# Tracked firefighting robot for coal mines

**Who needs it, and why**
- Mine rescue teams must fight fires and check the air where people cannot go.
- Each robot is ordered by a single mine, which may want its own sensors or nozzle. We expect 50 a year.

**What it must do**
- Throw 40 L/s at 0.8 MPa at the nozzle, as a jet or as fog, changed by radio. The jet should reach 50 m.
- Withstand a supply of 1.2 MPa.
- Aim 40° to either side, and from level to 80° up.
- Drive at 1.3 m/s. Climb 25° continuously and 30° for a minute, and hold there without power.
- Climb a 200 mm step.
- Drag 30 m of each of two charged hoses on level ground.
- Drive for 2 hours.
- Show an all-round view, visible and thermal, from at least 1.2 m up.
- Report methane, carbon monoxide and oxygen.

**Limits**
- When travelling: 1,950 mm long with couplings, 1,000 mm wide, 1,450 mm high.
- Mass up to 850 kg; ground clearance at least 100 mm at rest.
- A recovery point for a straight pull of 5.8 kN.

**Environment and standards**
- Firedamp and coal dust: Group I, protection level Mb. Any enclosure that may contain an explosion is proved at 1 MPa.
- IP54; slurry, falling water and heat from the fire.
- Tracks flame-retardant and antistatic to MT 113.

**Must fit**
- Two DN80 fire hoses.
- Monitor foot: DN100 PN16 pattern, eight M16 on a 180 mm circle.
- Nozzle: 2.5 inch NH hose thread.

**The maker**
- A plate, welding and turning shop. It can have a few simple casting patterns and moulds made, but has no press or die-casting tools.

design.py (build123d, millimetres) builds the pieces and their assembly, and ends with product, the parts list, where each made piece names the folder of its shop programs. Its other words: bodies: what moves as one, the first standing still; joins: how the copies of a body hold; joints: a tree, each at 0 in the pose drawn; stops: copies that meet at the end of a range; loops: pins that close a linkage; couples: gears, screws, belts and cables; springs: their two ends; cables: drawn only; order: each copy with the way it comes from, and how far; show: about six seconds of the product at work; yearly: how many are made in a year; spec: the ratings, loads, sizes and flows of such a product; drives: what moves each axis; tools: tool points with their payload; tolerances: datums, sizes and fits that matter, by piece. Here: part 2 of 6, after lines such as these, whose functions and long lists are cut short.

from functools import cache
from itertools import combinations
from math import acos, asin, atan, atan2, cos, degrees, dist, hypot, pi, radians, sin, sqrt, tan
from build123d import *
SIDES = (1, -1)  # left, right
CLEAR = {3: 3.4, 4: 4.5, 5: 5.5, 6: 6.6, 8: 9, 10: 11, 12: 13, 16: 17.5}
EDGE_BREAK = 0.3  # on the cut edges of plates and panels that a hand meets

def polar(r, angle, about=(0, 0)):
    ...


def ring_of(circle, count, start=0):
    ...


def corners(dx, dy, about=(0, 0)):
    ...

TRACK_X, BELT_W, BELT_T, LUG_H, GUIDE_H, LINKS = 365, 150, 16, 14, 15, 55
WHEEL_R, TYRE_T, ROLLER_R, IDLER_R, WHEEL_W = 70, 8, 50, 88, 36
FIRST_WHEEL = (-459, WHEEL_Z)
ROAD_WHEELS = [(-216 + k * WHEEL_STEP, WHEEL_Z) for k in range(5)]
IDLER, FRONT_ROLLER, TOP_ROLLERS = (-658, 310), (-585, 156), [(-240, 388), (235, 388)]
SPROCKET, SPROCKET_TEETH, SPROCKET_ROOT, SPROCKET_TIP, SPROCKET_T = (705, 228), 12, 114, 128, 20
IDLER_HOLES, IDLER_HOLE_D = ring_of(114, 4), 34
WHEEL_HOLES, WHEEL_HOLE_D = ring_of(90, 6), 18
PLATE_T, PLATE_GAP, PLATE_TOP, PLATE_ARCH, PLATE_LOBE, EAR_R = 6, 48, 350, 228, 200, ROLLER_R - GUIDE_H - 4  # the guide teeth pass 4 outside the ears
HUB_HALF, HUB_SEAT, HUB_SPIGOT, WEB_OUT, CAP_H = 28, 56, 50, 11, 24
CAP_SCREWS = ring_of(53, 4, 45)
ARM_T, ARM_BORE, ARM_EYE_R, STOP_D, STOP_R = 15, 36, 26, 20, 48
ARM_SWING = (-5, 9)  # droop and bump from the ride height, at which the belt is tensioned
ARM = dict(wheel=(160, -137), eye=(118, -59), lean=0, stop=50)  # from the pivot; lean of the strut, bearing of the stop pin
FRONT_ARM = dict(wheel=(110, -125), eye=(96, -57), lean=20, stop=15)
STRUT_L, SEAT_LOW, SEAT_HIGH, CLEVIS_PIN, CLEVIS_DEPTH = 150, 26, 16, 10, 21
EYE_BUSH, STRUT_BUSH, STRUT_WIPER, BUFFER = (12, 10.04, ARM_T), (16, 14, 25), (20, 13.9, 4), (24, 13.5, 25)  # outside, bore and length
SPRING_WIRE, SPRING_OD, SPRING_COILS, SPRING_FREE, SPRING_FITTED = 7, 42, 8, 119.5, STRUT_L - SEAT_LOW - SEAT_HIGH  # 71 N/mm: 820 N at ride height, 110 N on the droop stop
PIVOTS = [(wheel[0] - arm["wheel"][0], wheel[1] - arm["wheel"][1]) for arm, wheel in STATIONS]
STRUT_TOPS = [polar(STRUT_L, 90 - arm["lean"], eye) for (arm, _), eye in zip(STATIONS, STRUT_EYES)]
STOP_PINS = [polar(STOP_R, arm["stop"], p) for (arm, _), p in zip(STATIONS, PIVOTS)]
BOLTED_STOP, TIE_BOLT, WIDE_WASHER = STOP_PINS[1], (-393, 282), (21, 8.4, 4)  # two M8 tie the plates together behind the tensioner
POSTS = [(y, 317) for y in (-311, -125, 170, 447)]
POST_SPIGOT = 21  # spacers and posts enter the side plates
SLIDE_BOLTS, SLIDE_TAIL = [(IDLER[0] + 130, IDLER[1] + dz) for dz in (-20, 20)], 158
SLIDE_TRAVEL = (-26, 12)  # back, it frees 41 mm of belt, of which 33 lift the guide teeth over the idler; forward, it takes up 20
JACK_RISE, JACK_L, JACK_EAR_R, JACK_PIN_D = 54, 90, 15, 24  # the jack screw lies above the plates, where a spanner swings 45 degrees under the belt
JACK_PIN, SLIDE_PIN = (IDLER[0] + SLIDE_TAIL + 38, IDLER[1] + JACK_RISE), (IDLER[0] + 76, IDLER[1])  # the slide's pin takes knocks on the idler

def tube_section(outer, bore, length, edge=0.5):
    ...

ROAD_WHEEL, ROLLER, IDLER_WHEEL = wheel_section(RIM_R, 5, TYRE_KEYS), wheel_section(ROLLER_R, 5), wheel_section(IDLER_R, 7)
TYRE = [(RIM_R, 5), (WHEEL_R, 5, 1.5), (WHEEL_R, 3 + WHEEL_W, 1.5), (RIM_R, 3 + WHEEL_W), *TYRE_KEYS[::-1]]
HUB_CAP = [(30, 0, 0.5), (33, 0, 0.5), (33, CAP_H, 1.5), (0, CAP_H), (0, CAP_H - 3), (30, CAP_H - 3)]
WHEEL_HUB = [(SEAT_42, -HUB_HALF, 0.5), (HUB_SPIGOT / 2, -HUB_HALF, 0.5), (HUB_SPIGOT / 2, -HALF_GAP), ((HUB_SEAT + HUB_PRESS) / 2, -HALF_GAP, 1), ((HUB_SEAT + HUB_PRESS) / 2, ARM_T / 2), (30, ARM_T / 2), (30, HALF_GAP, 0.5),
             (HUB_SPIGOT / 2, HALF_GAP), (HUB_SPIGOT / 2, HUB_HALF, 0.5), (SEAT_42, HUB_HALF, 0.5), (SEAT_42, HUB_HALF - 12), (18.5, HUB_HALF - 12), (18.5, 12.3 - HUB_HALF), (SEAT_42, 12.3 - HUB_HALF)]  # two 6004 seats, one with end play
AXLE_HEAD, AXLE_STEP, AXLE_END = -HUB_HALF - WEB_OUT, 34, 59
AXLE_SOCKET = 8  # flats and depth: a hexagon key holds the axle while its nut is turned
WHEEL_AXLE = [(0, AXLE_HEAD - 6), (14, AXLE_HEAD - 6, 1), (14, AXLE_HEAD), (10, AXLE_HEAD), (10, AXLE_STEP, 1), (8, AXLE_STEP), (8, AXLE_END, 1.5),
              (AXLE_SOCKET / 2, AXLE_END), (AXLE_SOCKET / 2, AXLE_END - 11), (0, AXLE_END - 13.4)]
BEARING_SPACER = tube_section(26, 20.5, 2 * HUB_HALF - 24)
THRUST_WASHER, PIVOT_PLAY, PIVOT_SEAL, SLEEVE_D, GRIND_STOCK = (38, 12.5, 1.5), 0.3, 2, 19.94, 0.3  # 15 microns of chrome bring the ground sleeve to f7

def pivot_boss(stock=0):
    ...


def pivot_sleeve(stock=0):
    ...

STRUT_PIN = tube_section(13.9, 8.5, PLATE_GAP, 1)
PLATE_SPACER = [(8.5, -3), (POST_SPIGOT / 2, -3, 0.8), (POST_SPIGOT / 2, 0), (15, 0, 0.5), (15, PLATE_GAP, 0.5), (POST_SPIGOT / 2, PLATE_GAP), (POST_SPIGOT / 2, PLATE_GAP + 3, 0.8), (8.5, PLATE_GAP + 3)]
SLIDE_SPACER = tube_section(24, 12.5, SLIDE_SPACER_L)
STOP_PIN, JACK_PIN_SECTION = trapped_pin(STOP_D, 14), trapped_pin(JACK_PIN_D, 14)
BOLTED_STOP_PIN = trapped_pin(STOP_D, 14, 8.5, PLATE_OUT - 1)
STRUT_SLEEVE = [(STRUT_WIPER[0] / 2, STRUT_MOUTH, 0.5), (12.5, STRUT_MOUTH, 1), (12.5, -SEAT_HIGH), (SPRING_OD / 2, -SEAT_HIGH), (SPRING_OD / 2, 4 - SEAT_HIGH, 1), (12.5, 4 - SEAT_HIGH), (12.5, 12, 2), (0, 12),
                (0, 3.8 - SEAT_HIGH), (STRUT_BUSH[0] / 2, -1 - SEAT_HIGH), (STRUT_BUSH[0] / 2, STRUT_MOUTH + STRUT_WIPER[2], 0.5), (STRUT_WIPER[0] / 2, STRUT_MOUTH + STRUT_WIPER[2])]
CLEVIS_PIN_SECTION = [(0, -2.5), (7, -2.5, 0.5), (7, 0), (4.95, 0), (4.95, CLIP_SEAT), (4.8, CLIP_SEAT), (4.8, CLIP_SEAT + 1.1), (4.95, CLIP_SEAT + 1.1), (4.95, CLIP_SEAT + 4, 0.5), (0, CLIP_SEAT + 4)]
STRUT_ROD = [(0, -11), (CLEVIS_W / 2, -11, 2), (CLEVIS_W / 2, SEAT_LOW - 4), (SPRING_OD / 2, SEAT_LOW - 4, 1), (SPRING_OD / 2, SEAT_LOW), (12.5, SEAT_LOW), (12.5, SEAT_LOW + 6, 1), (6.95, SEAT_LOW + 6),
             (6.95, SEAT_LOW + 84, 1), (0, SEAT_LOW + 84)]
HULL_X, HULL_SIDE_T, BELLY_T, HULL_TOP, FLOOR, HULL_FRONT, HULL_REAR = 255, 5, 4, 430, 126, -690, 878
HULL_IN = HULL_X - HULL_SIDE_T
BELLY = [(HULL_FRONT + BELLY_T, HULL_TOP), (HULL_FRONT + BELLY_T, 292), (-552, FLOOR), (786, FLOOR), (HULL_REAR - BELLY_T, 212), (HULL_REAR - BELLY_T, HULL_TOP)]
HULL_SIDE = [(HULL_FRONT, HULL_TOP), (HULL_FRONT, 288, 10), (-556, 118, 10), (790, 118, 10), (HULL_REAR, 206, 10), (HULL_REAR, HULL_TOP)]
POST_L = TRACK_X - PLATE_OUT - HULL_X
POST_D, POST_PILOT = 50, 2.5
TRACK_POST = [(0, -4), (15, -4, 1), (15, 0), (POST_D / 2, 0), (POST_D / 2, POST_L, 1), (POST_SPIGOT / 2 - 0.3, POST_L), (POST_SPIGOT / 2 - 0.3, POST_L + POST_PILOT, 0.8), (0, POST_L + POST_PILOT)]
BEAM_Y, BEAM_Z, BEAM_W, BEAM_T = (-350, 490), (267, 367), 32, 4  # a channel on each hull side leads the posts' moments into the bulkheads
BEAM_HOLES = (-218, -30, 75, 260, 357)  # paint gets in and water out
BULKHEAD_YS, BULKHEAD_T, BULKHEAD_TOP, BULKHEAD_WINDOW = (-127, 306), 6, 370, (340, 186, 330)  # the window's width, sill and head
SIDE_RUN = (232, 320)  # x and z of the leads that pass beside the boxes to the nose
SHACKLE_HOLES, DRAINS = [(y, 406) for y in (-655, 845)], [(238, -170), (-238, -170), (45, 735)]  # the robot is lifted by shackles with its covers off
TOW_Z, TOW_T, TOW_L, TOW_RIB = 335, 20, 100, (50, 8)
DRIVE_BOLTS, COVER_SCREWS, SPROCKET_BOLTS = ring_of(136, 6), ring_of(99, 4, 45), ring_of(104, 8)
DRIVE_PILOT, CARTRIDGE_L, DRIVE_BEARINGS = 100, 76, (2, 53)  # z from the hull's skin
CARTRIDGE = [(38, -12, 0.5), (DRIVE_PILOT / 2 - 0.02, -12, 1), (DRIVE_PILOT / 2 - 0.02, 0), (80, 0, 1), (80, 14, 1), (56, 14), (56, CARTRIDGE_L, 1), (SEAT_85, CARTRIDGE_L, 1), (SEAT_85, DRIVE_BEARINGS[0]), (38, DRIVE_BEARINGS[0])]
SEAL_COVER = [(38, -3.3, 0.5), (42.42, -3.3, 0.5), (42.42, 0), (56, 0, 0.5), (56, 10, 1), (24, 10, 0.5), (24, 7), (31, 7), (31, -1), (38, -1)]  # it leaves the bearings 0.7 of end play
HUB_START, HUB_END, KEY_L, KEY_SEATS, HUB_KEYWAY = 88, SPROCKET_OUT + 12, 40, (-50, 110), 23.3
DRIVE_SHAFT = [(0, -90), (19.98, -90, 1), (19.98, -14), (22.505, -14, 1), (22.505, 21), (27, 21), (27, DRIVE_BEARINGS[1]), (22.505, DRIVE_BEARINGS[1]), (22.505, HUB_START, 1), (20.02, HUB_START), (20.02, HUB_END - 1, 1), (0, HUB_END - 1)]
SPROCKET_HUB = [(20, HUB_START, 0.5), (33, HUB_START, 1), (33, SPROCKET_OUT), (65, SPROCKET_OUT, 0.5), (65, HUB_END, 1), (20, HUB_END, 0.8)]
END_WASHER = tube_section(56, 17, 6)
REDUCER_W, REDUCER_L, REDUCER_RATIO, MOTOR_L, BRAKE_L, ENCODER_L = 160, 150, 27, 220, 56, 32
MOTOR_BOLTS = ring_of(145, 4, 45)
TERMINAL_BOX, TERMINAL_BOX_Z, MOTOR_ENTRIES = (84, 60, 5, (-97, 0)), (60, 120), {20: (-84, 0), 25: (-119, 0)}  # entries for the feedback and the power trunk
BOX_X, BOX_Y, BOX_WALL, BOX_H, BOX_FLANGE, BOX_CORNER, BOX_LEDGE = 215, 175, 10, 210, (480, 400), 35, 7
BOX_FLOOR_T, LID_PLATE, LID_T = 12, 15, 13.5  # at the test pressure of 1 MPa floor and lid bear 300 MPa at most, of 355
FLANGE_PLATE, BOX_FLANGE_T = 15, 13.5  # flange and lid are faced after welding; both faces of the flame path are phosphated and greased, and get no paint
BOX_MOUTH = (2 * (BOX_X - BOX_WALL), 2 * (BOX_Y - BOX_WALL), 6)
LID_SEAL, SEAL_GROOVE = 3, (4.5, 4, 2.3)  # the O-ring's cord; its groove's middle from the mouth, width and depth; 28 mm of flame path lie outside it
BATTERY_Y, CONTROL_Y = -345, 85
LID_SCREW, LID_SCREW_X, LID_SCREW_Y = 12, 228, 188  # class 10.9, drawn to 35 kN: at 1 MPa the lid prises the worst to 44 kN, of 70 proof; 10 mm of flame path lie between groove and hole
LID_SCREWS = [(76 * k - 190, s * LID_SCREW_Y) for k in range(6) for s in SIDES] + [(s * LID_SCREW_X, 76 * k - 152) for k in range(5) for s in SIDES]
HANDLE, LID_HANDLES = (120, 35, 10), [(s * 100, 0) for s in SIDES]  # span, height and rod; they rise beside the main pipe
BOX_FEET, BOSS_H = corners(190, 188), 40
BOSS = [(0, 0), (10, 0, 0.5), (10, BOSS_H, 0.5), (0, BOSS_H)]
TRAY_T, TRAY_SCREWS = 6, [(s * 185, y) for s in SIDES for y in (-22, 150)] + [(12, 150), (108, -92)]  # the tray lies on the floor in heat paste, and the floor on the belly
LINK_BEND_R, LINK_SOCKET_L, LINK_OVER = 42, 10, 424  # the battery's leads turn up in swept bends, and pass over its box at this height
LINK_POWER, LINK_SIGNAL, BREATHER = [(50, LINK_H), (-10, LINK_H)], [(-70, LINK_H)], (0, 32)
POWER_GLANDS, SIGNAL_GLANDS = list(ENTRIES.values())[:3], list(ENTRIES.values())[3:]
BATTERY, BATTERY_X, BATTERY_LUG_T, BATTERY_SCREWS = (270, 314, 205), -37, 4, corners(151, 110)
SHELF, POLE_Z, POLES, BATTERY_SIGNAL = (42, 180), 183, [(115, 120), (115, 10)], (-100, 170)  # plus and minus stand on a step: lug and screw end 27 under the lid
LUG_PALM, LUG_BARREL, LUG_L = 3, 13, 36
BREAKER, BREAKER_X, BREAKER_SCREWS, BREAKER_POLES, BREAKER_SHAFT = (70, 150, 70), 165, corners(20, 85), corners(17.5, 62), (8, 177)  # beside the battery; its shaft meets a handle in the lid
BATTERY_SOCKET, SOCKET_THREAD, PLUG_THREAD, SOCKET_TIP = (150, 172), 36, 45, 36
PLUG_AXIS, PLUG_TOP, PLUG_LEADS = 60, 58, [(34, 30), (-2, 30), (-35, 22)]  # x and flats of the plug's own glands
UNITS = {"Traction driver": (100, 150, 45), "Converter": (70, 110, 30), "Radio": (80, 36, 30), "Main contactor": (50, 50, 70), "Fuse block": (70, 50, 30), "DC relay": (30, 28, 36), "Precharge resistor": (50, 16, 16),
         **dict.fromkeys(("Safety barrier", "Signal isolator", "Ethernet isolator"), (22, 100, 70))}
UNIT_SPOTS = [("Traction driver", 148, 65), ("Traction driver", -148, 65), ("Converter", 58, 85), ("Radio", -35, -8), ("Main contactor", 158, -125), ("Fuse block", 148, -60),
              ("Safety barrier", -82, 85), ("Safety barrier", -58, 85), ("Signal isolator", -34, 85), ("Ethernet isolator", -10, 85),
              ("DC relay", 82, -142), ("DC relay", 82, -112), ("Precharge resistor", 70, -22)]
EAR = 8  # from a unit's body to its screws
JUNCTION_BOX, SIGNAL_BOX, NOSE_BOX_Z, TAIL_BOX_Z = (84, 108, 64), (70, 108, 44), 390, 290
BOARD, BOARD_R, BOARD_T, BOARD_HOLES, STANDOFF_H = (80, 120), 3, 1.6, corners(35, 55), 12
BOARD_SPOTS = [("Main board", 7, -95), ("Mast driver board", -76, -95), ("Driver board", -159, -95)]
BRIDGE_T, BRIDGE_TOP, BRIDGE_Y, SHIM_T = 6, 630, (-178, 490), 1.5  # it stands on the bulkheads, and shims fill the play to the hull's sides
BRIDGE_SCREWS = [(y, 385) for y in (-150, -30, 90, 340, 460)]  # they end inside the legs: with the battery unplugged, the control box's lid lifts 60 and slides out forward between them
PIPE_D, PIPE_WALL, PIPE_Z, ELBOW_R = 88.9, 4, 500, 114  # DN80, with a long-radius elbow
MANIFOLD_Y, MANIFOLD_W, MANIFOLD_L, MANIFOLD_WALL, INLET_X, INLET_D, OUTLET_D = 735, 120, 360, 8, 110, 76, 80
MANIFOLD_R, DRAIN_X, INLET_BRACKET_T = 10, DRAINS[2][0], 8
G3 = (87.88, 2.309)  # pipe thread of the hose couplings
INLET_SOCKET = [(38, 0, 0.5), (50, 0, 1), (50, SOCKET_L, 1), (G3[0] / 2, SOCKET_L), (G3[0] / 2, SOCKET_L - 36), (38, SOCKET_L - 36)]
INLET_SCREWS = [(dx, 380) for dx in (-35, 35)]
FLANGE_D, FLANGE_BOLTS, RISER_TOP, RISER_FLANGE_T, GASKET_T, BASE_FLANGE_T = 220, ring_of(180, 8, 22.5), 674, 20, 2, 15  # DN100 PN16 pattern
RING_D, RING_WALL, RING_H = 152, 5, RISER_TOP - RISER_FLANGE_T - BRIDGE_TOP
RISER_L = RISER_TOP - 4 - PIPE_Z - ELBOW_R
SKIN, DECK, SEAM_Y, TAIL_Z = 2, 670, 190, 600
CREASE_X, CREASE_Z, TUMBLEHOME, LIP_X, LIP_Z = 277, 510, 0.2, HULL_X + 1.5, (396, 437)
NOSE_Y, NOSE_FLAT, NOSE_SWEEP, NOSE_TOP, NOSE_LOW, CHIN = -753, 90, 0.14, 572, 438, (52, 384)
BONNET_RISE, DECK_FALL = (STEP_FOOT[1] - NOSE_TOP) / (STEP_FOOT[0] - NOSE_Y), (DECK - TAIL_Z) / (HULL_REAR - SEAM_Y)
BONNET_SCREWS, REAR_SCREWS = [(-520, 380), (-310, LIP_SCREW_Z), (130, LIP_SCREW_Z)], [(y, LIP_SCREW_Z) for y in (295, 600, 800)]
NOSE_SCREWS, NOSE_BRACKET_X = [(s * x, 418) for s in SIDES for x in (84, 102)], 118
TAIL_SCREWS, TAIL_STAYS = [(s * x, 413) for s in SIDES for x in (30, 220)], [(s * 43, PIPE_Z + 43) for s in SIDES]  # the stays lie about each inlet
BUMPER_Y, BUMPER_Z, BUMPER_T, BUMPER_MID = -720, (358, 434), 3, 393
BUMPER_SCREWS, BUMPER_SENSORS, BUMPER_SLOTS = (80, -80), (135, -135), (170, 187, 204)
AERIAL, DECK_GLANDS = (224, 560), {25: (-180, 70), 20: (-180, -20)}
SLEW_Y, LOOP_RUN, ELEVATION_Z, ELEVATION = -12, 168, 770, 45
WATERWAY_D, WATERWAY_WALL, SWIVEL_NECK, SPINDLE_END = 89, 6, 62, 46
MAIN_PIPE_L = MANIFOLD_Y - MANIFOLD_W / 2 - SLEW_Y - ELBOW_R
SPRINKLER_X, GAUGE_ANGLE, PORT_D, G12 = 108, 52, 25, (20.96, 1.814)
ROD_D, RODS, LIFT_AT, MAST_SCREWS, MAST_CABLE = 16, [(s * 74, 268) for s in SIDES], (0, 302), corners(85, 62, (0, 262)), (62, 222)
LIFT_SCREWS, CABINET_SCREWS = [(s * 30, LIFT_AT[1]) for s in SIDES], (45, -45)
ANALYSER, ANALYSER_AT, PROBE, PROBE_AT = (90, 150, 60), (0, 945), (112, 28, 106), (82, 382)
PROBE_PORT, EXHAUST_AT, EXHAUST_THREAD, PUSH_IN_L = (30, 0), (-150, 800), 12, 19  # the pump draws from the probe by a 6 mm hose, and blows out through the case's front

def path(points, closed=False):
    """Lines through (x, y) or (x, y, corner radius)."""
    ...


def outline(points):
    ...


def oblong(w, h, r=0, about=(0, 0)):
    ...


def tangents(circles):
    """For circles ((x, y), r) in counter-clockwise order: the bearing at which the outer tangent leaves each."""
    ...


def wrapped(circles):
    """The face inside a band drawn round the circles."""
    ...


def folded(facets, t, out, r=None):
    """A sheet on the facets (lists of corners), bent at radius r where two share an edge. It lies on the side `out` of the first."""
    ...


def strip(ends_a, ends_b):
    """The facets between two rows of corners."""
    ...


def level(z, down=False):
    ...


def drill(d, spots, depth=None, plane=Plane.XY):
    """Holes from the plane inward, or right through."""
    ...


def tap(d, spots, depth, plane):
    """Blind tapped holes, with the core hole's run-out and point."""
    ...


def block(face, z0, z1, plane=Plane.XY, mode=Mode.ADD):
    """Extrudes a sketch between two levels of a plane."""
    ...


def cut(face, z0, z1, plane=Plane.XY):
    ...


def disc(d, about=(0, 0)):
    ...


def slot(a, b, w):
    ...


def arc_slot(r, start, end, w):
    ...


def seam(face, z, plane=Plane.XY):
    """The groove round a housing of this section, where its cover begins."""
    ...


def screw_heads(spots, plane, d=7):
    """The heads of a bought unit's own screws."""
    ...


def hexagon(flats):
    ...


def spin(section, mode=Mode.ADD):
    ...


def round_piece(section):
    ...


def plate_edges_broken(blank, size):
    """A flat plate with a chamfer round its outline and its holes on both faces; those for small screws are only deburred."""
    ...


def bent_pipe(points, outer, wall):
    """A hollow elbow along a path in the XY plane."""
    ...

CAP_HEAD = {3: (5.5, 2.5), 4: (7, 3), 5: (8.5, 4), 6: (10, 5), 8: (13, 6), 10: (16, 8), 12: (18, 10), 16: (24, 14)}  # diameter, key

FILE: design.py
BUTTON_HEAD = {4: (7.6, 2.2, 2.5), 5: (9.5, 2.75, 3), 6: (10.5, 3.3, 4), 8: (14, 4.4, 5)}  # diameter, height, key
NUT = {4: (7, 3.2, 5), 8: (13, 6.8, 9.2), 12: (18, 10.8, 14.4), 16: (24, 14.8, 19.6)}  # flats, height, height with insert
WASHER = {12: (24, 13, 2.5), 16: (30, 17, 3)}
BEARINGS = {"6004": (20, 42, 12), "6001": (12, 28, 8), "6201": (12, 32, 10), "6209": (45, 85, 19), "16016": (80, 125, 14), "61806": (30, 42, 7)}
GLANDS = {16: (20, 8, 24), 20: (24, 12, 36), 25: (30, 16, 36)}  # flats, bore, length


def shank(d, length):
    return [(0, -length), (d / 2, -length, min(0.12 * d, 0.6)), (d / 2, 0)]


@cache
def cap_screw(d, length):
    head, key = CAP_HEAD[d]
    with BuildPart() as screw:
        spin(shank(d, length) + [(head / 2, 0), (head / 2, d, d / 10), (0, d)])
        cut(hexagon(key), 0.45 * d, d)
    return screw.part


@cache
def button_screw(d, length):
    head, height, key = BUTTON_HEAD[d]
    with BuildPart() as screw:
        spin(shank(d, length) + [(head / 2, 0), (head / 2, 0.15 * height), (0.42 * head, 0.6 * height), (0.25 * head, height), (0, height)])
        cut(hexagon(key), 0.4 * height, height)
    return screw.part


@cache
def sunk_screw(d, length):
    with BuildPart() as screw:
        spin(shank(d, length)[:2] + [(d / 2, -0.62 * d), (1.12 * d, 0), (0, 0)])
        cut(hexagon(0.62 * d), -0.44 * d, 0)
    return screw.part


@cache
def set_screw(d, length):
    with BuildPart() as screw:
        spin(shank(d, length) + [(0, 0)])
        cut(hexagon(d / 2), -0.4 * length, 0)
    return screw.part


@cache
def lock_nut(d):
    flats, height, overall = NUT[d]
    with BuildPart() as nut:
        block(hexagon(flats), 0, height)
        spin([(0, height), (0.47 * flats, height), (0.47 * flats, overall, 1), (0, overall)])
        drill(d, [(0, 0)])
    return nut.part


@cache
def plain_nut(d, flats, height):
    with BuildPart() as nut:
        block(hexagon(flats), 0, height)
        drill(d, [(0, 0)])
    return nut.part


def ring(outer, bore, height):
    return round_piece([p[:2] for p in tube_section(outer, bore, height)])


def washer(d):
    return ring(*WASHER[d])


def raceway(size, gap=0):
    """Where the balls run in the inner ring; it is drawn on the bearings whose outer ring floats."""
    bore, outer, width = BEARINGS[size]
    r, half = bore / 2 + 0.16 * (outer - bore) + gap, width / 4 - gap
    return [(r, width / 2 - half), (r - 2, width / 2 - half), (r - 2, width / 2 + half), (r, width / 2 + half)] * (size == "6209")


def inner_ring(size):
    bore, outer, width = BEARINGS[size]
    r = bore / 2 + 0.16 * (outer - bore)
    return round_piece([(bore / 2, 0), (r, 0), *raceway(size), (r, width), (bore / 2, width)])


def outer_ring(size):
    """With its balls and seals."""
    bore, outer, width = BEARINGS[size]
    seal, lip = bore / 2 + 0.16 * (outer - bore) + 0.05, outer / 2 - 0.16 * (outer - bore)
    return round_piece([(seal, 0.3), (lip, 0.3), (lip, 0), (outer / 2, 0), (outer / 2, width), (lip, width), (lip, width - 0.3), (seal, width - 0.3), *raceway(size, 0.05)[::-1]])


@cache
def o_ring(bore, cord):
    with BuildPart() as seal:
        Torus((bore + cord) / 2, cord / 2)
    return seal.part


@cache
def circlip(groove, outer, t):
    with BuildPart() as clip:
        spin([p[:2] for p in tube_section(outer, groove, t)])
        cut(oblong(outer / 2, 4, 0, (outer / 2, 0)), 0, t)
    return clip.part


def key_seat(w, length, z):
    """The outline of a parallel key on the plane YZ."""
    return slot((0, z - (length - w) / 2), (0, z + (length - w) / 2), w)


@cache
def parallel_key(w, h, length):
    with BuildPart() as key:
        block(key_seat(w, length, 0), 0, h, Plane.YZ)
    return key.part


@cache
def gland(d):
    flats, bore, length = GLANDS[d]
    with BuildPart() as piece:
        spin([(0, -8), (d / 2, -8, 0.5), (d / 2, 0), (0.45 * flats, 0), (0.45 * flats, length), (0, length)])
        block(hexagon(flats), 0, 4)
        block(hexagon(flats), length - 10, length)
        drill(bore, [(0, 0)])
    return piece.part


@cache
def wall_plug(length):
    """A closed M20 fitting in a flameproof wall."""
    with BuildPart() as piece:
        spin([(0, -8), (10, -8, 0.5), (10, length, 1), (0, length)])
        block(hexagon(24), 0, length - 6)
    return piece.part


@cache
def stopping_plug(d, flats, length=8):
    with BuildPart() as piece:
        spin([(0, -length), (d / 2, -length, 0.5), (d / 2, 0), (d / 2 + 3, 0), (d / 2 + 3, 3), (0, 3)])
        block(hexagon(flats), 3, 9)
    return piece.part


BEND_END = Plane((0, LINK_BEND_R + LINK_SOCKET_L, LINK_BEND_R), (1, 0, 0), (0, 1, 0))


@cache
def make_conduit_bend():
    with BuildPart() as bend:
        spin([(0, -8), (12.5, -8, 0.5), (12.5, 0), (0, 0)])
        block(hexagon(32), 0, 6)
        block(hexagon(32), -LINK_SOCKET_L - 4, 0, BEND_END)
        pivot = Axis((0, LINK_BEND_R, 0), (-1, 0, 0))
        revolve(disc(26), pivot, 90)
        revolve(disc(18), pivot, 90, mode=Mode.SUBTRACT)
        drill(18, [(0, 0)], 8)
        drill(25, [(0, 0)], LINK_SOCKET_L, BEND_END)
    return bend.part


@cache
def make_cable_lug():
    with BuildPart() as lug:
        block(slot((0, 0), (10, 0), 17), 0, LUG_PALM)
        block(disc(LUG_BARREL, (0, LUG_BARREL / 2 - 0.5)), 15, LUG_L, Plane.YZ)
        drill(8.4, [(0, 0)])
    return lug.part


@cache
def make_push_in_fitting():
    with BuildPart() as piece:
        spin([(1, -4), (2.5, -4, 0.4), (2.5, 0), (5.8, 0), (5.8, PUSH_IN_L - 3), (4.5, PUSH_IN_L - 3), (4.5, PUSH_IN_L), (3, PUSH_IN_L), (3, 4), (1, 4)])
        block(hexagon(12) - disc(8), 0, 7)
    return piece.part


@cache
def bow_handle():
    span, height, rod = HANDLE
    line = Plane.YZ * path([(-span / 2, 0), (-span / 2, height, 15), (span / 2, height, 15), (span / 2, 0)])
    with BuildPart() as handle:
        with BuildSketch(Plane(line @ 0)):
            Circle(rod / 2)
        sweep(path=line)
    return handle.part


def stud(d, length):
    """Its short end, 1.25 d long, lies under z = 0."""
    return round_piece([(0, -1.25 * d), (d / 2, -1.25 * d, 1), (d / 2, length, 1), (0, length)])


@cache
def standoff():
    with BuildPart() as piece:
        block(hexagon(5.5), 0, STANDOFF_H)
        block(disc(3), -6, 0)
        drill(3, [(0, 0)], 7, level(STANDOFF_H))
    return piece.part


def clinch_nut():
    return round_piece([(2.5, -0.9), (3.2, -0.9), (3.2, 0), (4.35, 0), (4.35, 2), (2.5, 2)])


@cache
def hexagon_bolt(d, length):
    with BuildPart() as bolt:
        spin(shank(d, length) + [(0, 0)])
        block(hexagon(NUT[d][0]), 0, 0.625 * d)
    return bolt.part


def clinch_stud(d, length):
    return round_piece([(0, 0), (d / 2, 0), (d / 2, length, 0.48), (0, length)])


def grommet(hole, t):
    """It lines a hole in a wall of thickness t, whose face lies at z = 0."""
    r, lip = hole / 2, hole / 2 + 1.5
    return round_piece([(r - 4, -t - 2.5), (lip, -t - 2.5, 1.5), (lip, -t), (r, -t), (r, 0), (lip, 0), (lip, 2.5, 1.5), (r - 4, 2.5)])


# ---- Running gear
@cache
def wheel_disc(section, hole_d=0, holes=()):
    with BuildPart() as wheel:
        spin(section)
        drill(4, CAP_SCREWS)
        if holes:
            drill(hole_d, holes)
    return wheel.part


def make_road_wheel():
    return wheel_disc(tuple(ROAD_WHEEL), WHEEL_HOLE_D, tuple(WHEEL_HOLES))


def make_roller():
    return wheel_disc(tuple(ROLLER))


def make_idler():
    return wheel_disc(tuple(IDLER_WHEEL), IDLER_HOLE_D, tuple(IDLER_HOLES))


def make_tyre():
    return round_piece(TYRE)


@cache
def make_hub_cap():
    with BuildPart() as cap:
        spin(HUB_CAP)
        drill(CLEAR[4], CAP_SCREWS)
    return cap.part


def make_wheel_hub():
    return round_piece(WHEEL_HUB)


@cache
def make_wheel_axle():
    with BuildPart() as axle:
        spin(WHEEL_AXLE)
        cut(hexagon(AXLE_SOCKET + 0.1), AXLE_END - AXLE_SOCKET, AXLE_END)
    return axle.part


def make_bearing_spacer():
    return round_piece(BEARING_SPACER)


def make_pivot_boss():
    return round_piece(pivot_boss())


def make_pivot_sleeve():
    return round_piece(pivot_sleeve())


def make_thrust_washer():
    return ring(*THRUST_WASHER)


def make_strut_pin():
    return round_piece(STRUT_PIN)


def make_plate_spacer():
    return round_piece(PLATE_SPACER)


def make_slide_spacer():
    return round_piece(SLIDE_SPACER)


def make_clevis_pin():
    return round_piece(CLEVIS_PIN_SECTION)


def make_stop_pin():
    return round_piece(STOP_PIN)


def make_bolted_stop_pin():
    return round_piece(BOLTED_STOP_PIN)


@cache
def make_jack_pin():
    with BuildPart() as pin:
        spin(JACK_PIN_SECTION)
        drill(12, [(0, 0)], plane=Plane.YZ)
    return pin.part


def swing_arm(arm, relief=None):
    """The stop pin runs in an arc slot, whose ends are the droop and bump stops."""
    bearings = arm["stop"] - ARM_SWING[1] + 0.15, arm["stop"] - ARM_SWING[0] - 0.15
    ends = [polar(STOP_R, a) for a in bearings]
    with BuildPart() as piece:
        block(wrapped([((0, 0), ARM_EYE_R), (arm["wheel"], 40)]), -ARM_T / 2, ARM_T / 2)
        block(wrapped([((0, 0), ARM_EYE_R - 1), (ends[0], 22), (ends[1], 22)]), -ARM_T / 2, ARM_T / 2)
        block(disc(28, arm["eye"]), -ARM_T / 2, ARM_T / 2)
        fillet([e for e in piece.edges().filter_by(Axis.Z) if e.is_interior], 5)
        if relief:
            drill(66, [relief])  # it clears the front roller's hub on the droop stop
        cut(arc_slot(STOP_R, *bearings, STOP_D + 0.3), -ARM_T, ARM_T)
        drill(ARM_BORE, [(0, 0)])
        drill(HUB_SEAT, [arm["wheel"]])
        drill(EYE_BUSH[0], [arm["eye"]])
    return piece.part


@cache
def make_swing_arm():
    return swing_arm(ARM)


@cache
def make_front_arm():
    roller = (Vector(FRONT_ROLLER) - Vector(PIVOTS[0])).rotate(Axis.Z, -ARM_SWING[0])
    return swing_arm(FRONT_ARM, (roller.X, roller.Y))


@cache
def make_idler_slide():
    horn = [(SLIDE_TAIL, JACK_RISE + 11, 3), (SLIDE_TAIL - 16, JACK_RISE + 11, 5), (SLIDE_TAIL - 44, 37, 10)]  # the jack screw bears on it
    with BuildPart() as slide:
        block(outline([(-37, -37, 36), (SLIDE_TAIL, -37, 5), *horn, (-37, 37, 36)]), -ARM_T / 2, ARM_T / 2)
        for y, z in SLIDE_BOLTS:
            cut(slot(*((y - IDLER[0] + end, z - IDLER[1]) for end in SLIDE_TRAVEL), CLEAR[12]), -ARM_T, ARM_T)
        cut(slot(*((SLIDE_PIN[0] - IDLER[0] + end, 0) for end in SLIDE_TRAVEL), STOP_D + 0.3), -ARM_T, ARM_T)
        drill(HUB_SEAT, [(0, 0)])
    return slide.part


@cache
def make_strut_sleeve():
    with BuildPart() as sleeve:
        spin(STRUT_SLEEVE)
        drill(STRUT_BUSH[0], [(0, 0)], plane=Plane.YZ)
    return sleeve.part


@cache
def make_strut_rod():
    with BuildPart() as rod:
        spin(STRUT_ROD)
        cut(oblong(ARM_T + 0.5, 50), -12, CLEVIS_DEPTH)
        drill(CLEVIS_PIN, [(0, 0)], plane=Plane.YZ)
    return rod.part


def make_suspension_spring():
    return ring(SPRING_OD, SPRING_OD - 2 * SPRING_WIRE, SPRING_FITTED)


@cache
def make_side_plate(edge_break=EDGE_BREAK):
    before, behind = (-602, 240), (-520, 205)
    start, end, _ = (a % 360 for a in tangents([(before, 0), (FRONT_ROLLER, EAR_R), (behind, 0)]))
    tip = polar(EAR_R / cos(radians(end - start) / 2), (start + end) / 2, FRONT_ROLLER)  # where the front ear's flanks meet
    edge = [(before[0], PLATE_TOP, 10), (*before, 20), (*tip, EAR_R), (*behind, 20), (-490, PLATE_ARCH, 15)]
    for y, _ in PIVOTS[1:]:
        edge += [(y - 52, PLATE_ARCH, 12), (y - 22, PLATE_LOBE, 12), (y + 32, PLATE_LOBE, 12), (y + 62, PLATE_ARCH, 12)]
    edge += [(560, PLATE_ARCH, 20), (572, 290, 30), (522, PLATE_TOP, 20)]
    for (y, z), r in [(TOP_ROLLERS[1], EAR_R), (TOP_ROLLERS[0], EAR_R), (JACK_PIN, JACK_EAR_R)]:
        edge += [(y + r, PLATE_TOP, 10), (y + r, z + r, r - 0.5), (y - r, z + r, r - 0.5), (y - r, PLATE_TOP, 10)]
    with BuildPart() as plate:
        block(outline(edge), 0, PLATE_T)
        drill(HUB_SPIGOT + 0.3, [FRONT_ROLLER, *TOP_ROLLERS])
        drill(12.5, PIVOTS + SLIDE_BOLTS)
        drill(14.3, STOP_PINS + [JACK_PIN, SLIDE_PIN])
        drill(8.5, STRUT_TOPS + [TIE_BOLT])
        drill(POST_SPIGOT + 0.3, POSTS)
    return plate_edges_broken(plate.part, edge_break)


def belt_circles(grow):
    return [(at, r + grow) for at, r in [(SPROCKET, SPROCKET_ROOT), (TOP_ROLLERS[1], ROLLER_R), (TOP_ROLLERS[0], ROLLER_R), (IDLER, IDLER_R), (FRONT_ROLLER, ROLLER_R), (FIRST_WHEEL, WHEEL_R), (ROAD_WHEELS[-1], WHEEL_R)]]


def belt_frames():
    """A frame at each half pitch of the cord line, x along it and y outward, from the sprocket's rearmost tooth."""
    circles = belt_circles(BELT_T / 2)
    leave, runs = tangents(circles), []
    for k, (at, r) in enumerate(circles):
        ahead, r_ahead = circles[(k + 1) % len(circles)]
        runs += [(radians((leave[k] - leave[k - 1]) % 360) * r, at, r, leave[k - 1], True), (dist(polar(r, leave[k], at), polar(r_ahead, leave[k], ahead)), at, r, leave[k], False)]
    total, frames = sum(run[0] for run in runs), []
    for n in range(2 * LINKS):
        s = (radians(-leave[-1] % 360) * circles[0][1] + n * total / (2 * LINKS)) % total
        for length, at, r, bearing, curved in runs:
            if s <= length:
                bearing += degrees(s / r) * curved
                frames.append(Location(polar(s * (not curved), bearing + 90, polar(r, bearing, at)), bearing - 90))
                break
            s -= length
    return frames


@cache
def make_track_belt():
    """Tread bars, long and short by turns, and guide teeth stand on the steel cores; the sprocket enters the windows between."""
    frames, half, face = belt_frames(), BELT_W / 2, BELT_T / 2
    bar = outline([(-19, face - 5), (19, face - 5), (9, face + LUG_H), (-9, face + LUG_H)])
    tooth = outline([(-15, 3 - face), (-6, -face - GUIDE_H), (6, -face - GUIDE_H), (15, 3 - face)])
    prism = lambda at, shape, z0, z1: at * Solid.extrude(Pos(0, 0, z0) * shape, (0, 0, z1 - z0))
    with BuildPart() as belt:
        block(wrapped(belt_circles(BELT_T)), -half, half)
        cut(wrapped(belt_circles(0)), -half, half)
        add([prism(at, shape, *span) for k, at in enumerate(frames[1::2]) for s in [SIDES[k % 2]]
             for shape, span in ((bar, (s * half, -s * 8)), (bar, (-s * half, -s * 34)), (tooth, (13, 29)), (tooth, (-29, -13)))])
        add([prism(at, oblong(27, 40), -12, 12) for at in frames[::2]], mode=Mode.SUBTRACT)
    return belt.part


# ---- Hull and track drives
@cache
def make_hull_side(edge_break=EDGE_BREAK):
    with BuildPart() as side:
        block(outline(HULL_SIDE), 0, HULL_SIDE_T)
        drill(DRIVE_PILOT + 0.3, [SPROCKET])
        drill(CLEAR[10], [(SPROCKET[0] + a, SPROCKET[1] + b) for a, b in DRIVE_BOLTS])
        drill(30.2, POSTS)
        drill(10, BRIDGE_SCREWS)
        drill(5, BONNET_SCREWS + REAR_SCREWS)
        drill(16, SHACKLE_HOLES)
    return plate_edges_broken(side.part, edge_break)


def facing_front(y):
    """A plane at y that is read as (x, z) from the front."""
    return Plane((0, y, 0), (1, 0, 0), (0, -1, 0))


def facing_rear(y):
    """A plane at y that is read as (-x, z) from the rear."""
    return Plane((0, y, 0), (-1, 0, 0), (0, 1, 0))


NOSE_BOX = Plane((0, HULL_FRONT + BELLY_T, NOSE_BOX_Z), (0, 0, 1), (0, 1, 0))
TAIL_BOX = Plane((0, HULL_REAR - BELLY_T, TAIL_BOX_Z), (1, 0, 0), (0, -1, 0))


@cache
def make_hull_belly():
    facets = strip(*([(s * HULL_IN, y, z) for y, z in BELLY] for s in SIDES))
    with BuildPart() as belly:
        add(folded(facets, BELLY_T, (0, -1, 0), 8))
        drill(CLEAR[8], [(x, y + box) for box in (BATTERY_Y, CONTROL_Y) for x, y in BOX_FEET], BELLY_T, level(FLOOR))
        drill(14, DRAINS, BELLY_T, level(FLOOR))
        drill(5, [(x, BUMPER_MID) for x in BUMPER_SCREWS], BELLY_T, facing_front(HULL_FRONT))
        drill(20, [(x, BUMPER_MID) for x in BUMPER_SENSORS], BELLY_T, facing_front(HULL_FRONT))
        drill(CLEAR[8], [(s * INLET_X + dx, z) for s in SIDES for dx, z in INLET_SCREWS], BELLY_T, facing_rear(HULL_REAR))
        drill(5, NOSE_SCREWS, BELLY_T, facing_front(HULL_FRONT))
        drill(5, TAIL_SCREWS, BELLY_T, facing_rear(HULL_REAR))
        for seat in (NOSE_BOX, TAIL_BOX):
            drill(4, ears(SIGNAL_BOX), BELLY_T, seat)
    return belly.part


@cache
def make_track_beam():
    """Its toes stand on z = 0; x and y are the robot's y and z."""
    low, high, web = BEAM_Z[0] + BEAM_T, BEAM_Z[1] - BEAM_T, BEAM_W - BEAM_T
    with BuildPart() as beam:
        add(folded(strip(*([(x, y, z) for y, z in ((low, 0), (low, web), (high, web), (high, 0))] for x in BEAM_Y)), BEAM_T, (0, -1, 0)))
        drill(POST_D + 0.4, POSTS)
        drill(50, [(y, sum(BEAM_Z) / 2) for y in BEAM_HOLES])
    return beam.part


def bulkhead(head):
    """The cut corners pass the hull's welds and let water by."""
    w, sill, _ = BULKHEAD_WINDOW
    half = [(HULL_IN - 20, FLOOR), (HULL_IN, FLOOR + 20), (HULL_IN, BULKHEAD_TOP)]
    with BuildPart() as plate:
        block(outline(half + [(-x, z) for x, z in half[::-1]]), 0, BULKHEAD_T)
        cut(oblong(w, head - sill, 20, (0, (head + sill) / 2)), 0, BULKHEAD_T)
        drill(20, [(s * SIDE_RUN[0], SIDE_RUN[1]) for s in SIDES])
    return plate.part


@cache
def make_bulkhead():
    return bulkhead(BULKHEAD_WINDOW[2])


@cache
def make_front_bulkhead():
    """Open at the top, so that a spanner reaches the glands between the two boxes."""
    return bulkhead(HULL_TOP)


@cache
def make_tow_rib():
    half = [(HULL_IN - 10, 0), (HULL_IN, 10), (HULL_IN, TOW_RIB[0])]
    with BuildPart() as rib:
        block(outline(half + [(-x, y) for x, y in half[::-1]]), 0, TOW_RIB[1])
    return rib.part


@cache
def make_track_post():
    with BuildPart() as post:
        spin(TRACK_POST)
        tap(16, [(0, 0)], 34, level(POST_L + POST_PILOT))
    return post.part


@cache
def make_tow_lug():
    with BuildPart() as lug:
        block(outline([(-62, 0), (-62, -60, 15), (-30, -TOW_L, 15), (30, -TOW_L, 15), (62, -60, 15), (62, 0)]), 0, TOW_T)
        drill(30, [(0, -58)])
    return lug.part


@cache
def make_bearing_cartridge():
    with BuildPart() as cartridge:
        spin(CARTRIDGE)
        drill(CLEAR[10], DRIVE_BOLTS)
        tap(6, COVER_SCREWS, 12, level(CARTRIDGE_L))
    return cartridge.part


@cache
def make_seal_cover():
    with BuildPart() as cover:
        spin(SEAL_COVER)
        drill(CLEAR[6], COVER_SCREWS)
    return cover.part


@cache
def make_drive_shaft():
    with BuildPart() as shaft:
        spin(DRIVE_SHAFT)
        for z in KEY_SEATS:
            cut(key_seat(12, KEY_L, z), 15, 25, Plane.YZ)
        tap(16, [(0, 0)], 28, level(HUB_END - 1))
    return shaft.part


@cache
def make_sprocket_hub():
    with BuildPart() as hub:
        spin(SPROCKET_HUB)
        cut(oblong(HUB_KEYWAY, 12, 0, (HUB_KEYWAY / 2, 0)), HUB_START, HUB_END)
        drill(CLEAR[10], SPROCKET_BOLTS)
    return hub.part


@cache
def make_sprocket():
    tooth = outline([(SPROCKET_ROOT - 4, -12.5), (SPROCKET_TIP, -6, 3), (SPROCKET_TIP, 6, 3), (SPROCKET_ROOT - 4, 12.5)])
    with BuildPart() as wheel:
        with BuildSketch():
            Circle(SPROCKET_ROOT)
            with PolarLocations(0, SPROCKET_TEETH):
                add(tooth)
        extrude(amount=SPROCKET_T)
        drill(66.3, [(0, 0)])
        drill(32, ring_of(170, 8, 22.5))
        drill(10, SPROCKET_BOLTS)
    return wheel.part


def make_end_washer():
    return round_piece(END_WASHER)


MOTOR_FACE = Plane((-REDUCER_W / 2, 0, -HULL_SIDE_T - REDUCER_L / 2), (0, 0, 1), (-1, 0, 0))  # on the reducer; its z runs along the motor


@cache
def make_reducer_housing():
    with BuildPart() as housing:
        block(oblong(REDUCER_W, REDUCER_W, 12), -HULL_SIDE_T - REDUCER_L, -HULL_SIDE_T)
        drill(DRIVE_PILOT, [(0, 0)], 8, level(-HULL_SIDE_T))
        drill(60.1, [(0, 0)], REDUCER_L - 6, level(-HULL_SIDE_T))
        drill(10, DRIVE_BOLTS, 24, level(-HULL_SIDE_T))
        drill(110, [(0, 0)], 4, MOTOR_FACE)
        drill(40.1, [(0, 0)], 60, MOTOR_FACE)
        cut(disc(48.2), -30.1, -19.9, MOTOR_FACE)
        drill(8, MOTOR_BOLTS, 18, MOTOR_FACE)
    return housing.part


@cache
def make_reducer_output():
    with BuildPart() as sleeve:
        spin([(20, -14, 1), (30, -14), (30, 1.1 - REDUCER_L), (20, 1.1 - REDUCER_L)])
        cut(oblong(HUB_KEYWAY, 12, 0, (HUB_KEYWAY / 2, 0)), -REDUCER_L, 0)
    return sleeve.part

@cache
def make_reducer_input():
    with BuildPart() as sleeve:
        block(disc(40), -49.8, -5)
        block(disc(48), -30, -20)
        cut(disc(22) & oblong(30, 30, 0, (-6, 0)), -45, -5)
    return sleeve.part


@cache
def make_traction_motor():
    """Its brake and encoder lie inside the flameproof tail housing."""
    with BuildPart() as motor:
        block(oblong(130, 130, 10), 0, 12)
        spin([(0, -3.5), (55, -3.5, 0.5), (55, 12), (64.5, 12), (64.5, MOTOR_L - 25), (65.5, MOTOR_L - 25), (65.5, MOTOR_L + BRAKE_L, 5), (32, MOTOR_L + BRAKE_L),
              (32, MOTOR_L + BRAKE_L + ENCODER_L, 3), (0, MOTOR_L + BRAKE_L + ENCODER_L)])
        block(oblong(*TERMINAL_BOX), *TERMINAL_BOX_Z)
        for d, spot in MOTOR_ENTRIES.items():
            drill(d, [spot], 10, level(TERMINAL_BOX_Z[1]))
        drill(22.1, [(0, 0)], MOTOR_L + 4, level(MOTOR_L))
        drill(90, [(0, 0)], 150, level(185))
        drill(CLEAR[8], MOTOR_BOLTS)
    return motor.part


@cache
def make_traction_rotor():
    with BuildPart() as rotor:
        spin([(0, -44), (11, -44, 1), (11, 35.5), (44.5, 35.5), (44.5, 184.5), (11, 184.5), (11, MOTOR_L - 1), (0, MOTOR_L - 1)])
        cut(oblong(10, 30, 0, (14, 0)), -44, -4.5)
    return rotor.part


# ---- Flameproof boxes and electrics
def box_floor(screws=()):
    with BuildPart() as floor:
        block(oblong(2 * (BOX_X + BOX_LEDGE), BOX_FLANGE[1], 8), 0, BOX_FLOOR_T)
        for s in SIDES:
            cut(oblong(2 * BOX_FEET[0][0] - 36, 60, 10, (0, s * (BOX_Y + BOX_LEDGE + 30))), 0, BOX_FLOOR_T)
        drill(8, BOX_FEET)
        if screws:
            tap(4, screws, 6, level(BOX_FLOOR_T))  # blind, over 3 mm of steel
    return floor.part


@cache
def make_box_floor():
    return box_floor()


@cache
def make_control_box_floor():
    return box_floor(TRAY_SCREWS)


def box_wall(width, entries=()):
    with BuildPart() as wall:
        block(oblong(width, BOX_H, 0, (0, BOX_FLOOR_T + BOX_H / 2)), 0, BOX_WALL)
        for d, spots in entries:
            drill(d, spots)
    return wall.part


@cache
def make_box_side_wall():
    return box_wall(2 * (BOX_Y - BOX_WALL))


@cache
def make_box_end_wall():
    return box_wall(2 * BOX_X)


@cache
def make_box_link_wall():
    return box_wall(2 * BOX_X, [(25, LINK_POWER), (20, LINK_SIGNAL + [BREATHER])])


@cache
def make_battery_wall():
    return box_wall(2 * BOX_X, [(SOCKET_THREAD, [BATTERY_SOCKET]), (20, [BREATHER])])


@cache
def make_box_gland_wall():
    return box_wall(2 * BOX_X, [(25, POWER_GLANDS), (20, SIGNAL_GLANDS)])


def box_mouth(grow=0):
    return oblong(BOX_MOUTH[0] + 2 * grow, BOX_MOUTH[1] + 2 * grow, BOX_MOUTH[2] + grow)


@cache
def make_lid_seal():
    line = box_mouth(SEAL_GROOVE[0]).outer_wire()
    with BuildPart() as seal:
        with BuildSketch(Plane(line @ 0, (0, 0, 1), line % 0)):
            Circle(LID_SEAL / 2)
        sweep(path=line)
    return seal.part


@cache
def make_box_flange():
    middle, width, depth = SEAL_GROOVE
    with BuildPart() as flange:
        block(oblong(*BOX_FLANGE, BOX_CORNER), 0, BOX_FLANGE_T)
        cut(box_mouth(), 0, BOX_FLANGE_T)
        cut(box_mouth(middle + width / 2) - box_mouth(middle - width / 2), BOX_FLANGE_T - depth, BOX_FLANGE_T)
        drill(LID_SCREW, LID_SCREWS)
    return flange.part


@cache
def make_box_lid():
    with BuildPart() as lid:
        block(oblong(*BOX_FLANGE, BOX_CORNER), 0, LID_T)
        drill(CLEAR[LID_SCREW], LID_SCREWS)
    return lid.part


@cache
def make_battery_lid():
    with BuildPart() as lid:
        add(make_box_lid())
        drill(20, [(BREAKER_X, 0)])
    return lid.part


@cache
def make_boss():
    with BuildPart() as boss:
        spin(BOSS)
        tap(6, [(0, 0)], 14, level(BOSS_H))
    return boss.part


def ears(size, about=(0, 0)):
    """The two screw holes of a bought unit, at the ends of its longer side."""
    dx, dy = (size[0] / 2 + EAR, 0) if size[0] >= size[1] else (0, size[1] / 2 + EAR)
    return [(about[0] + s * dx, about[1] + s * dy) for s in SIDES]


@cache
def bought_unit(size):
    with BuildPart() as unit:
        block(slot(*ears(size), 12), 0, 3)
        block(oblong(*size[:2], 3), 0, size[2])
        drill(CLEAR[4], ears(size))
    return unit.part


@cache
def lidded_box(size, *entries):
    """A bought box with a screwed lid and tapped entries."""
    with BuildPart() as box:
        add(bought_unit(size))
        seam(oblong(*size[:2], 3), size[2] - 6)
        screw_heads(corners(size[0] / 2 - 7, size[1] / 2 - 7), level(size[2]))
        for d, *place in entries:
            drill(d, [(0, 0)], 10, box_side(size, *place))
    return box.part


def box_side(size, bearing, along):
    middle = polar(size[bearing % 180 > 0] / 2, bearing)
    return Plane((*polar(along, bearing + 90, middle), size[2] / 2 - 2), (*polar(1, bearing + 90), 0), (*polar(1, bearing), 0))


@cache
def make_probe():
    w, depth, h = PROBE
    with BuildPart() as probe:
        add(bought_unit(PROBE))
        screw_heads(corners(w / 2 - 10, h / 2 - 10, (0, h / 2)), facing_front(-depth / 2))
        drill(36, [(-PROBE_PORT[0], h / 2)], 3, facing_rear(depth / 2))  # the intake's filter
        drill(5, [PROBE_PORT], 6, level(0, True))
    return probe.part


GAS_PORTS = [box_side(ANALYSER, 180, 45), box_side(ANALYSER, 0, -45)]  # inlet, outlet


@cache
def make_analyser():
    with BuildPart() as analyser:
        add(bought_unit(ANALYSER))
        for port in GAS_PORTS:
            drill(5, [(0, 0)], 6, port)
    return analyser.part


@cache
def make_equipment_tray():
    with BuildPart() as tray:
        block(oblong(400, 320, 10), 0, TRAY_T)
        drill(CLEAR[4], TRAY_SCREWS)
        drill(4, [p for name, x, y in UNIT_SPOTS for p in ears(UNITS[name], (x, y))])
        drill(3, [(x + a, y + b) for _, x, y in BOARD_SPOTS for a, b in BOARD_HOLES])
    return tray.part


@cache
def make_battery():
    w, depth, h = BATTERY
    with BuildPart() as battery:
        block(oblong(w, depth, 6), 1, h)
        cut(oblong(2 * SHELF[0], depth, 0, (w / 2, 0)), SHELF[1], h)
        for pole in POLES:
            block(disc(20, pole), SHELF[1], POLE_Z)
        drill(8, POLES, 12, level(POLE_Z))
        block(disc(14, BATTERY_SIGNAL), w / 2, w / 2 + 12, Plane.YZ)  # the management unit's plug
        for s in SIDES:
            block(oblong(30, 250, 4, (s * (w / 2 + 9), 0)), BOSS_H, BOSS_H + BATTERY_LUG_T)
            block(oblong(130, 64, 12, (0, s * 110)) - oblong(110, 64, 4, (0, s * 120)), h, h + 9)  # a folding handle, lying flat
        drill(CLEAR[6], BATTERY_SCREWS)
    return battery.part


@cache
def make_breaker():
    w, length, h = BREAKER
    with BuildPart() as breaker:
        block(oblong(w, length + 40, 4), 0, BATTERY_LUG_T)
        block(oblong(w, length, 3), 0, h)
        block(oblong(w - 10, 70, 5), h, h + 30)  # rotary mechanism
        block(oblong(BREAKER_SHAFT[0], BREAKER_SHAFT[0]), h, BREAKER_SHAFT[1])
        chamfer(breaker.edges().group_by(Axis.Z)[-1], 2)
        drill(CLEAR[6], BREAKER_SCREWS)
    return breaker.part


@cache
def make_breaker_handle():
    with BuildPart() as handle:
        spin([(0, -35), (8, -35, 0.5), (8, -LID_T), (10, -LID_T, 0.5), (10, 0), (12, 0), (12, 20), (0, 20)])
        block(hexagon(30), 0, 8)
        block(oblong(14, 64, 5, (0, 14)), 20, 32)
        cut(oblong(BREAKER_SHAFT[0] + 1, BREAKER_SHAFT[0] + 1), -35, -15)
        drill(7, [(0, 36)])  # for a padlock
    return handle.part


@cache
def make_battery_socket():
    with BuildPart() as socket:
        add(fitting(SOCKET_THREAD, BOX_WALL + 4, [(PLUG_THREAD / 2, 0), (PLUG_THREAD / 2, SOCKET_TIP, 1), (0, SOCKET_TIP)]))
        block(hexagon(50), 0, 8)
    return socket.part


@cache
def make_battery_plug():
    with BuildPart() as plug:
        spin([(PLUG_THREAD / 2, 16), (29, 16, 1), (29, SOCKET_TIP + 2, 1), (22, SOCKET_TIP + 2), (22, PLUG_AXIS), (0, PLUG_AXIS), (0, SOCKET_TIP), (PLUG_THREAD / 2, SOCKET_TIP)])  # coupling ring
        block(oblong(108, 64, 6), PLUG_AXIS - 20, PLUG_AXIS + 20)
        for x, flats in PLUG_LEADS:
            block(Pos(-x, PLUG_AXIS) * Rot(0, 0, 30) * hexagon(flats), 0, PLUG_TOP, facing_rear(0))
    return plug.part


def bare_board():
    with BuildPart() as board:
        block(oblong(*BOARD, BOARD_R), 0, BOARD_T)
        drill(3.2, BOARD_HOLES)
    return board.part


@cache
def make_main_board():
    return bare_board()


@cache
def make_driver_board():
    return bare_board()


@cache
def make_mast_driver_board():
    return bare_board()


# ---- Bridge and pipework
@cache
def make_bridge():
    x, z = HULL_IN - SHIM_T - BRIDGE_T, BRIDGE_TOP - BRIDGE_T
    section = [(x, BULKHEAD_TOP), (x, z), (-x, z), (-x, BULKHEAD_TOP)]
    top = level(BRIDGE_TOP)
    with BuildPart() as bridge:
        add(folded(strip(*([(a, y, b) for a, b in section] for y in BRIDGE_Y)), BRIDGE_T, (1, 0, 0), 8))
        for y in (0, 315):
            cut(oblong(255, 155, 30, (y, 510)), -HULL_X, HULL_X, Plane.YZ)  # hand and key reach the lid's screws here
        cut(oblong(340, 85, 25, (0, 415)), z, BRIDGE_TOP)
        drill(8, BRIDGE_SCREWS, plane=Plane.YZ)
        drill(PIPE_D + 0.2, [(0, SLEW_Y)], BRIDGE_T, top)
        drill(16, RODS + LIFT_SCREWS, BRIDGE_T, top)
        drill(36, DECK_GLANDS.values(), BRIDGE_T, top)
        drill(44, [MAST_CABLE], BRIDGE_T, top)
        drill(6, MAST_SCREWS, BRIDGE_T, top)
    return bridge.part


@cache
def make_bridge_shim():
    with BuildPart() as shim:
        block(oblong(BRIDGE_Y[1] - BRIDGE_Y[0], 30, 2, (sum(BRIDGE_Y) / 2, BULKHEAD_TOP + 15)), 0, SHIM_T)
        drill(10, BRIDGE_SCREWS)
    return shim.part


def make_main_pipe():
    return ring(PIPE_D, PIPE_D - 2 * PIPE_WALL, MAIN_PIPE_L)


def make_riser_pipe():
    return ring(PIPE_D, PIPE_D - 2 * PIPE_WALL, RISER_L)


def make_flange_ring():
    return ring(RING_D, RING_D - 2 * RING_WALL, RING_H)


@cache
def make_pipe_elbow():
    return bent_pipe([(ELBOW_R, 0), (0, 0, ELBOW_R), (0, ELBOW_R)], PIPE_D, PIPE_WALL)


@cache
def make_manifold():
    inner = MANIFOLD_W - 2 * MANIFOLD_WALL
    with BuildPart() as manifold:
        block(oblong(MANIFOLD_W, MANIFOLD_W, MANIFOLD_R), -MANIFOLD_L / 2, MANIFOLD_L / 2, Plane.YZ)
        cut(oblong(inner, inner, MANIFOLD_R - MANIFOLD_WALL), -MANIFOLD_L / 2, MANIFOLD_L / 2, Plane.YZ)
        drill(OUTLET_D, [(0, 0)], MANIFOLD_WALL, level(MANIFOLD_W / 2))
        drill(INLET_D, [(s * INLET_X, 0) for s in SIDES], MANIFOLD_WALL, level(-MANIFOLD_W / 2, True))
        drill(PORT_D, [(DRAIN_X, 0)], MANIFOLD_WALL, facing_front(-MANIFOLD_W / 2))
    return manifold.part


@cache
def make_manifold_end():
    with BuildPart() as end:
        block(oblong(MANIFOLD_W - 8, MANIFOLD_W - 8, 6), 0, 8)
    return end.part


def make_inlet_socket():
    return round_piece(INLET_SOCKET)


@cache
def make_inlet_bracket():
    with BuildPart() as bracket:
        block(outline([(-50, 364, 8), (50, 364, 8), (70, PIPE_Z - 40, 20), (70, PIPE_Z + 70, 60), (-70, PIPE_Z + 70, 60), (-70, PIPE_Z - 40, 20)]), 0, INLET_BRACKET_T)
        drill(100.2, [(0, PIPE_Z)])
        drill(8, INLET_SCREWS)
        drill(5, TAIL_STAYS)
    return bracket.part


@cache
def make_hose_coupling():
    with BuildPart() as coupling:
        spin([(36, -26), (G3[0] / 2, -26, 1.5), (G3[0] / 2, 0), (47, 0), (47, 12), (54, 12, 3), (54, 52), (62, 52, 2), (62, 78, 2), (36, 78)])
        for s in SIDES:
            block(oblong(10, 30, 2, (s * 54, 0)), 78, 92)  # claws
    return coupling.part


def make_drain_valve():
    return round_piece([(0, -12), (G12[0] / 2, -12, 1), (G12[0] / 2, 0), (14, 0), (14, 34, 2), (0, 34)])


def flange(t, bore, bolt_hole):
    with BuildPart() as plate:
        block(disc(FLANGE_D), 0, t)
        drill(bore, [(0, 0)])
        drill(bolt_hole, FLANGE_BOLTS)
    return plate.part


@cache
def make_riser_flange():
    return flange(RISER_FLANGE_T, PIPE_D + 0.2, 16)


@cache
def make_flange_gasket():
    return flange(GASKET_T, 80, 18)


@cache
def make_base_flange():
    return flange(BASE_FLANGE_T, WATERWAY_D - 2 * WATERWAY_WALL, 18)


# ---- Body
def flank(y, z, s=1):
    """A point on the body's side, which leans in above and below its crease."""
    lean = TUMBLEHOME if z > CREASE_Z else (CREASE_X - LIP_X) / (CREASE_Z - LIP_Z[1])
    return s * (CREASE_X - lean * abs(z - CREASE_Z)), y, z


def nose_edge(z, s=1, inset=0):
    x = flank(0, z)[0] - inset
    return s * x, NOSE_Y + (x - NOSE_FLAT) * NOSE_SWEEP, z


def deck_z(y):
    return DECK - (y - SEAM_Y) * DECK_FALL


SWEPT_RISE = NOSE_SWEEP * BONNET_RISE
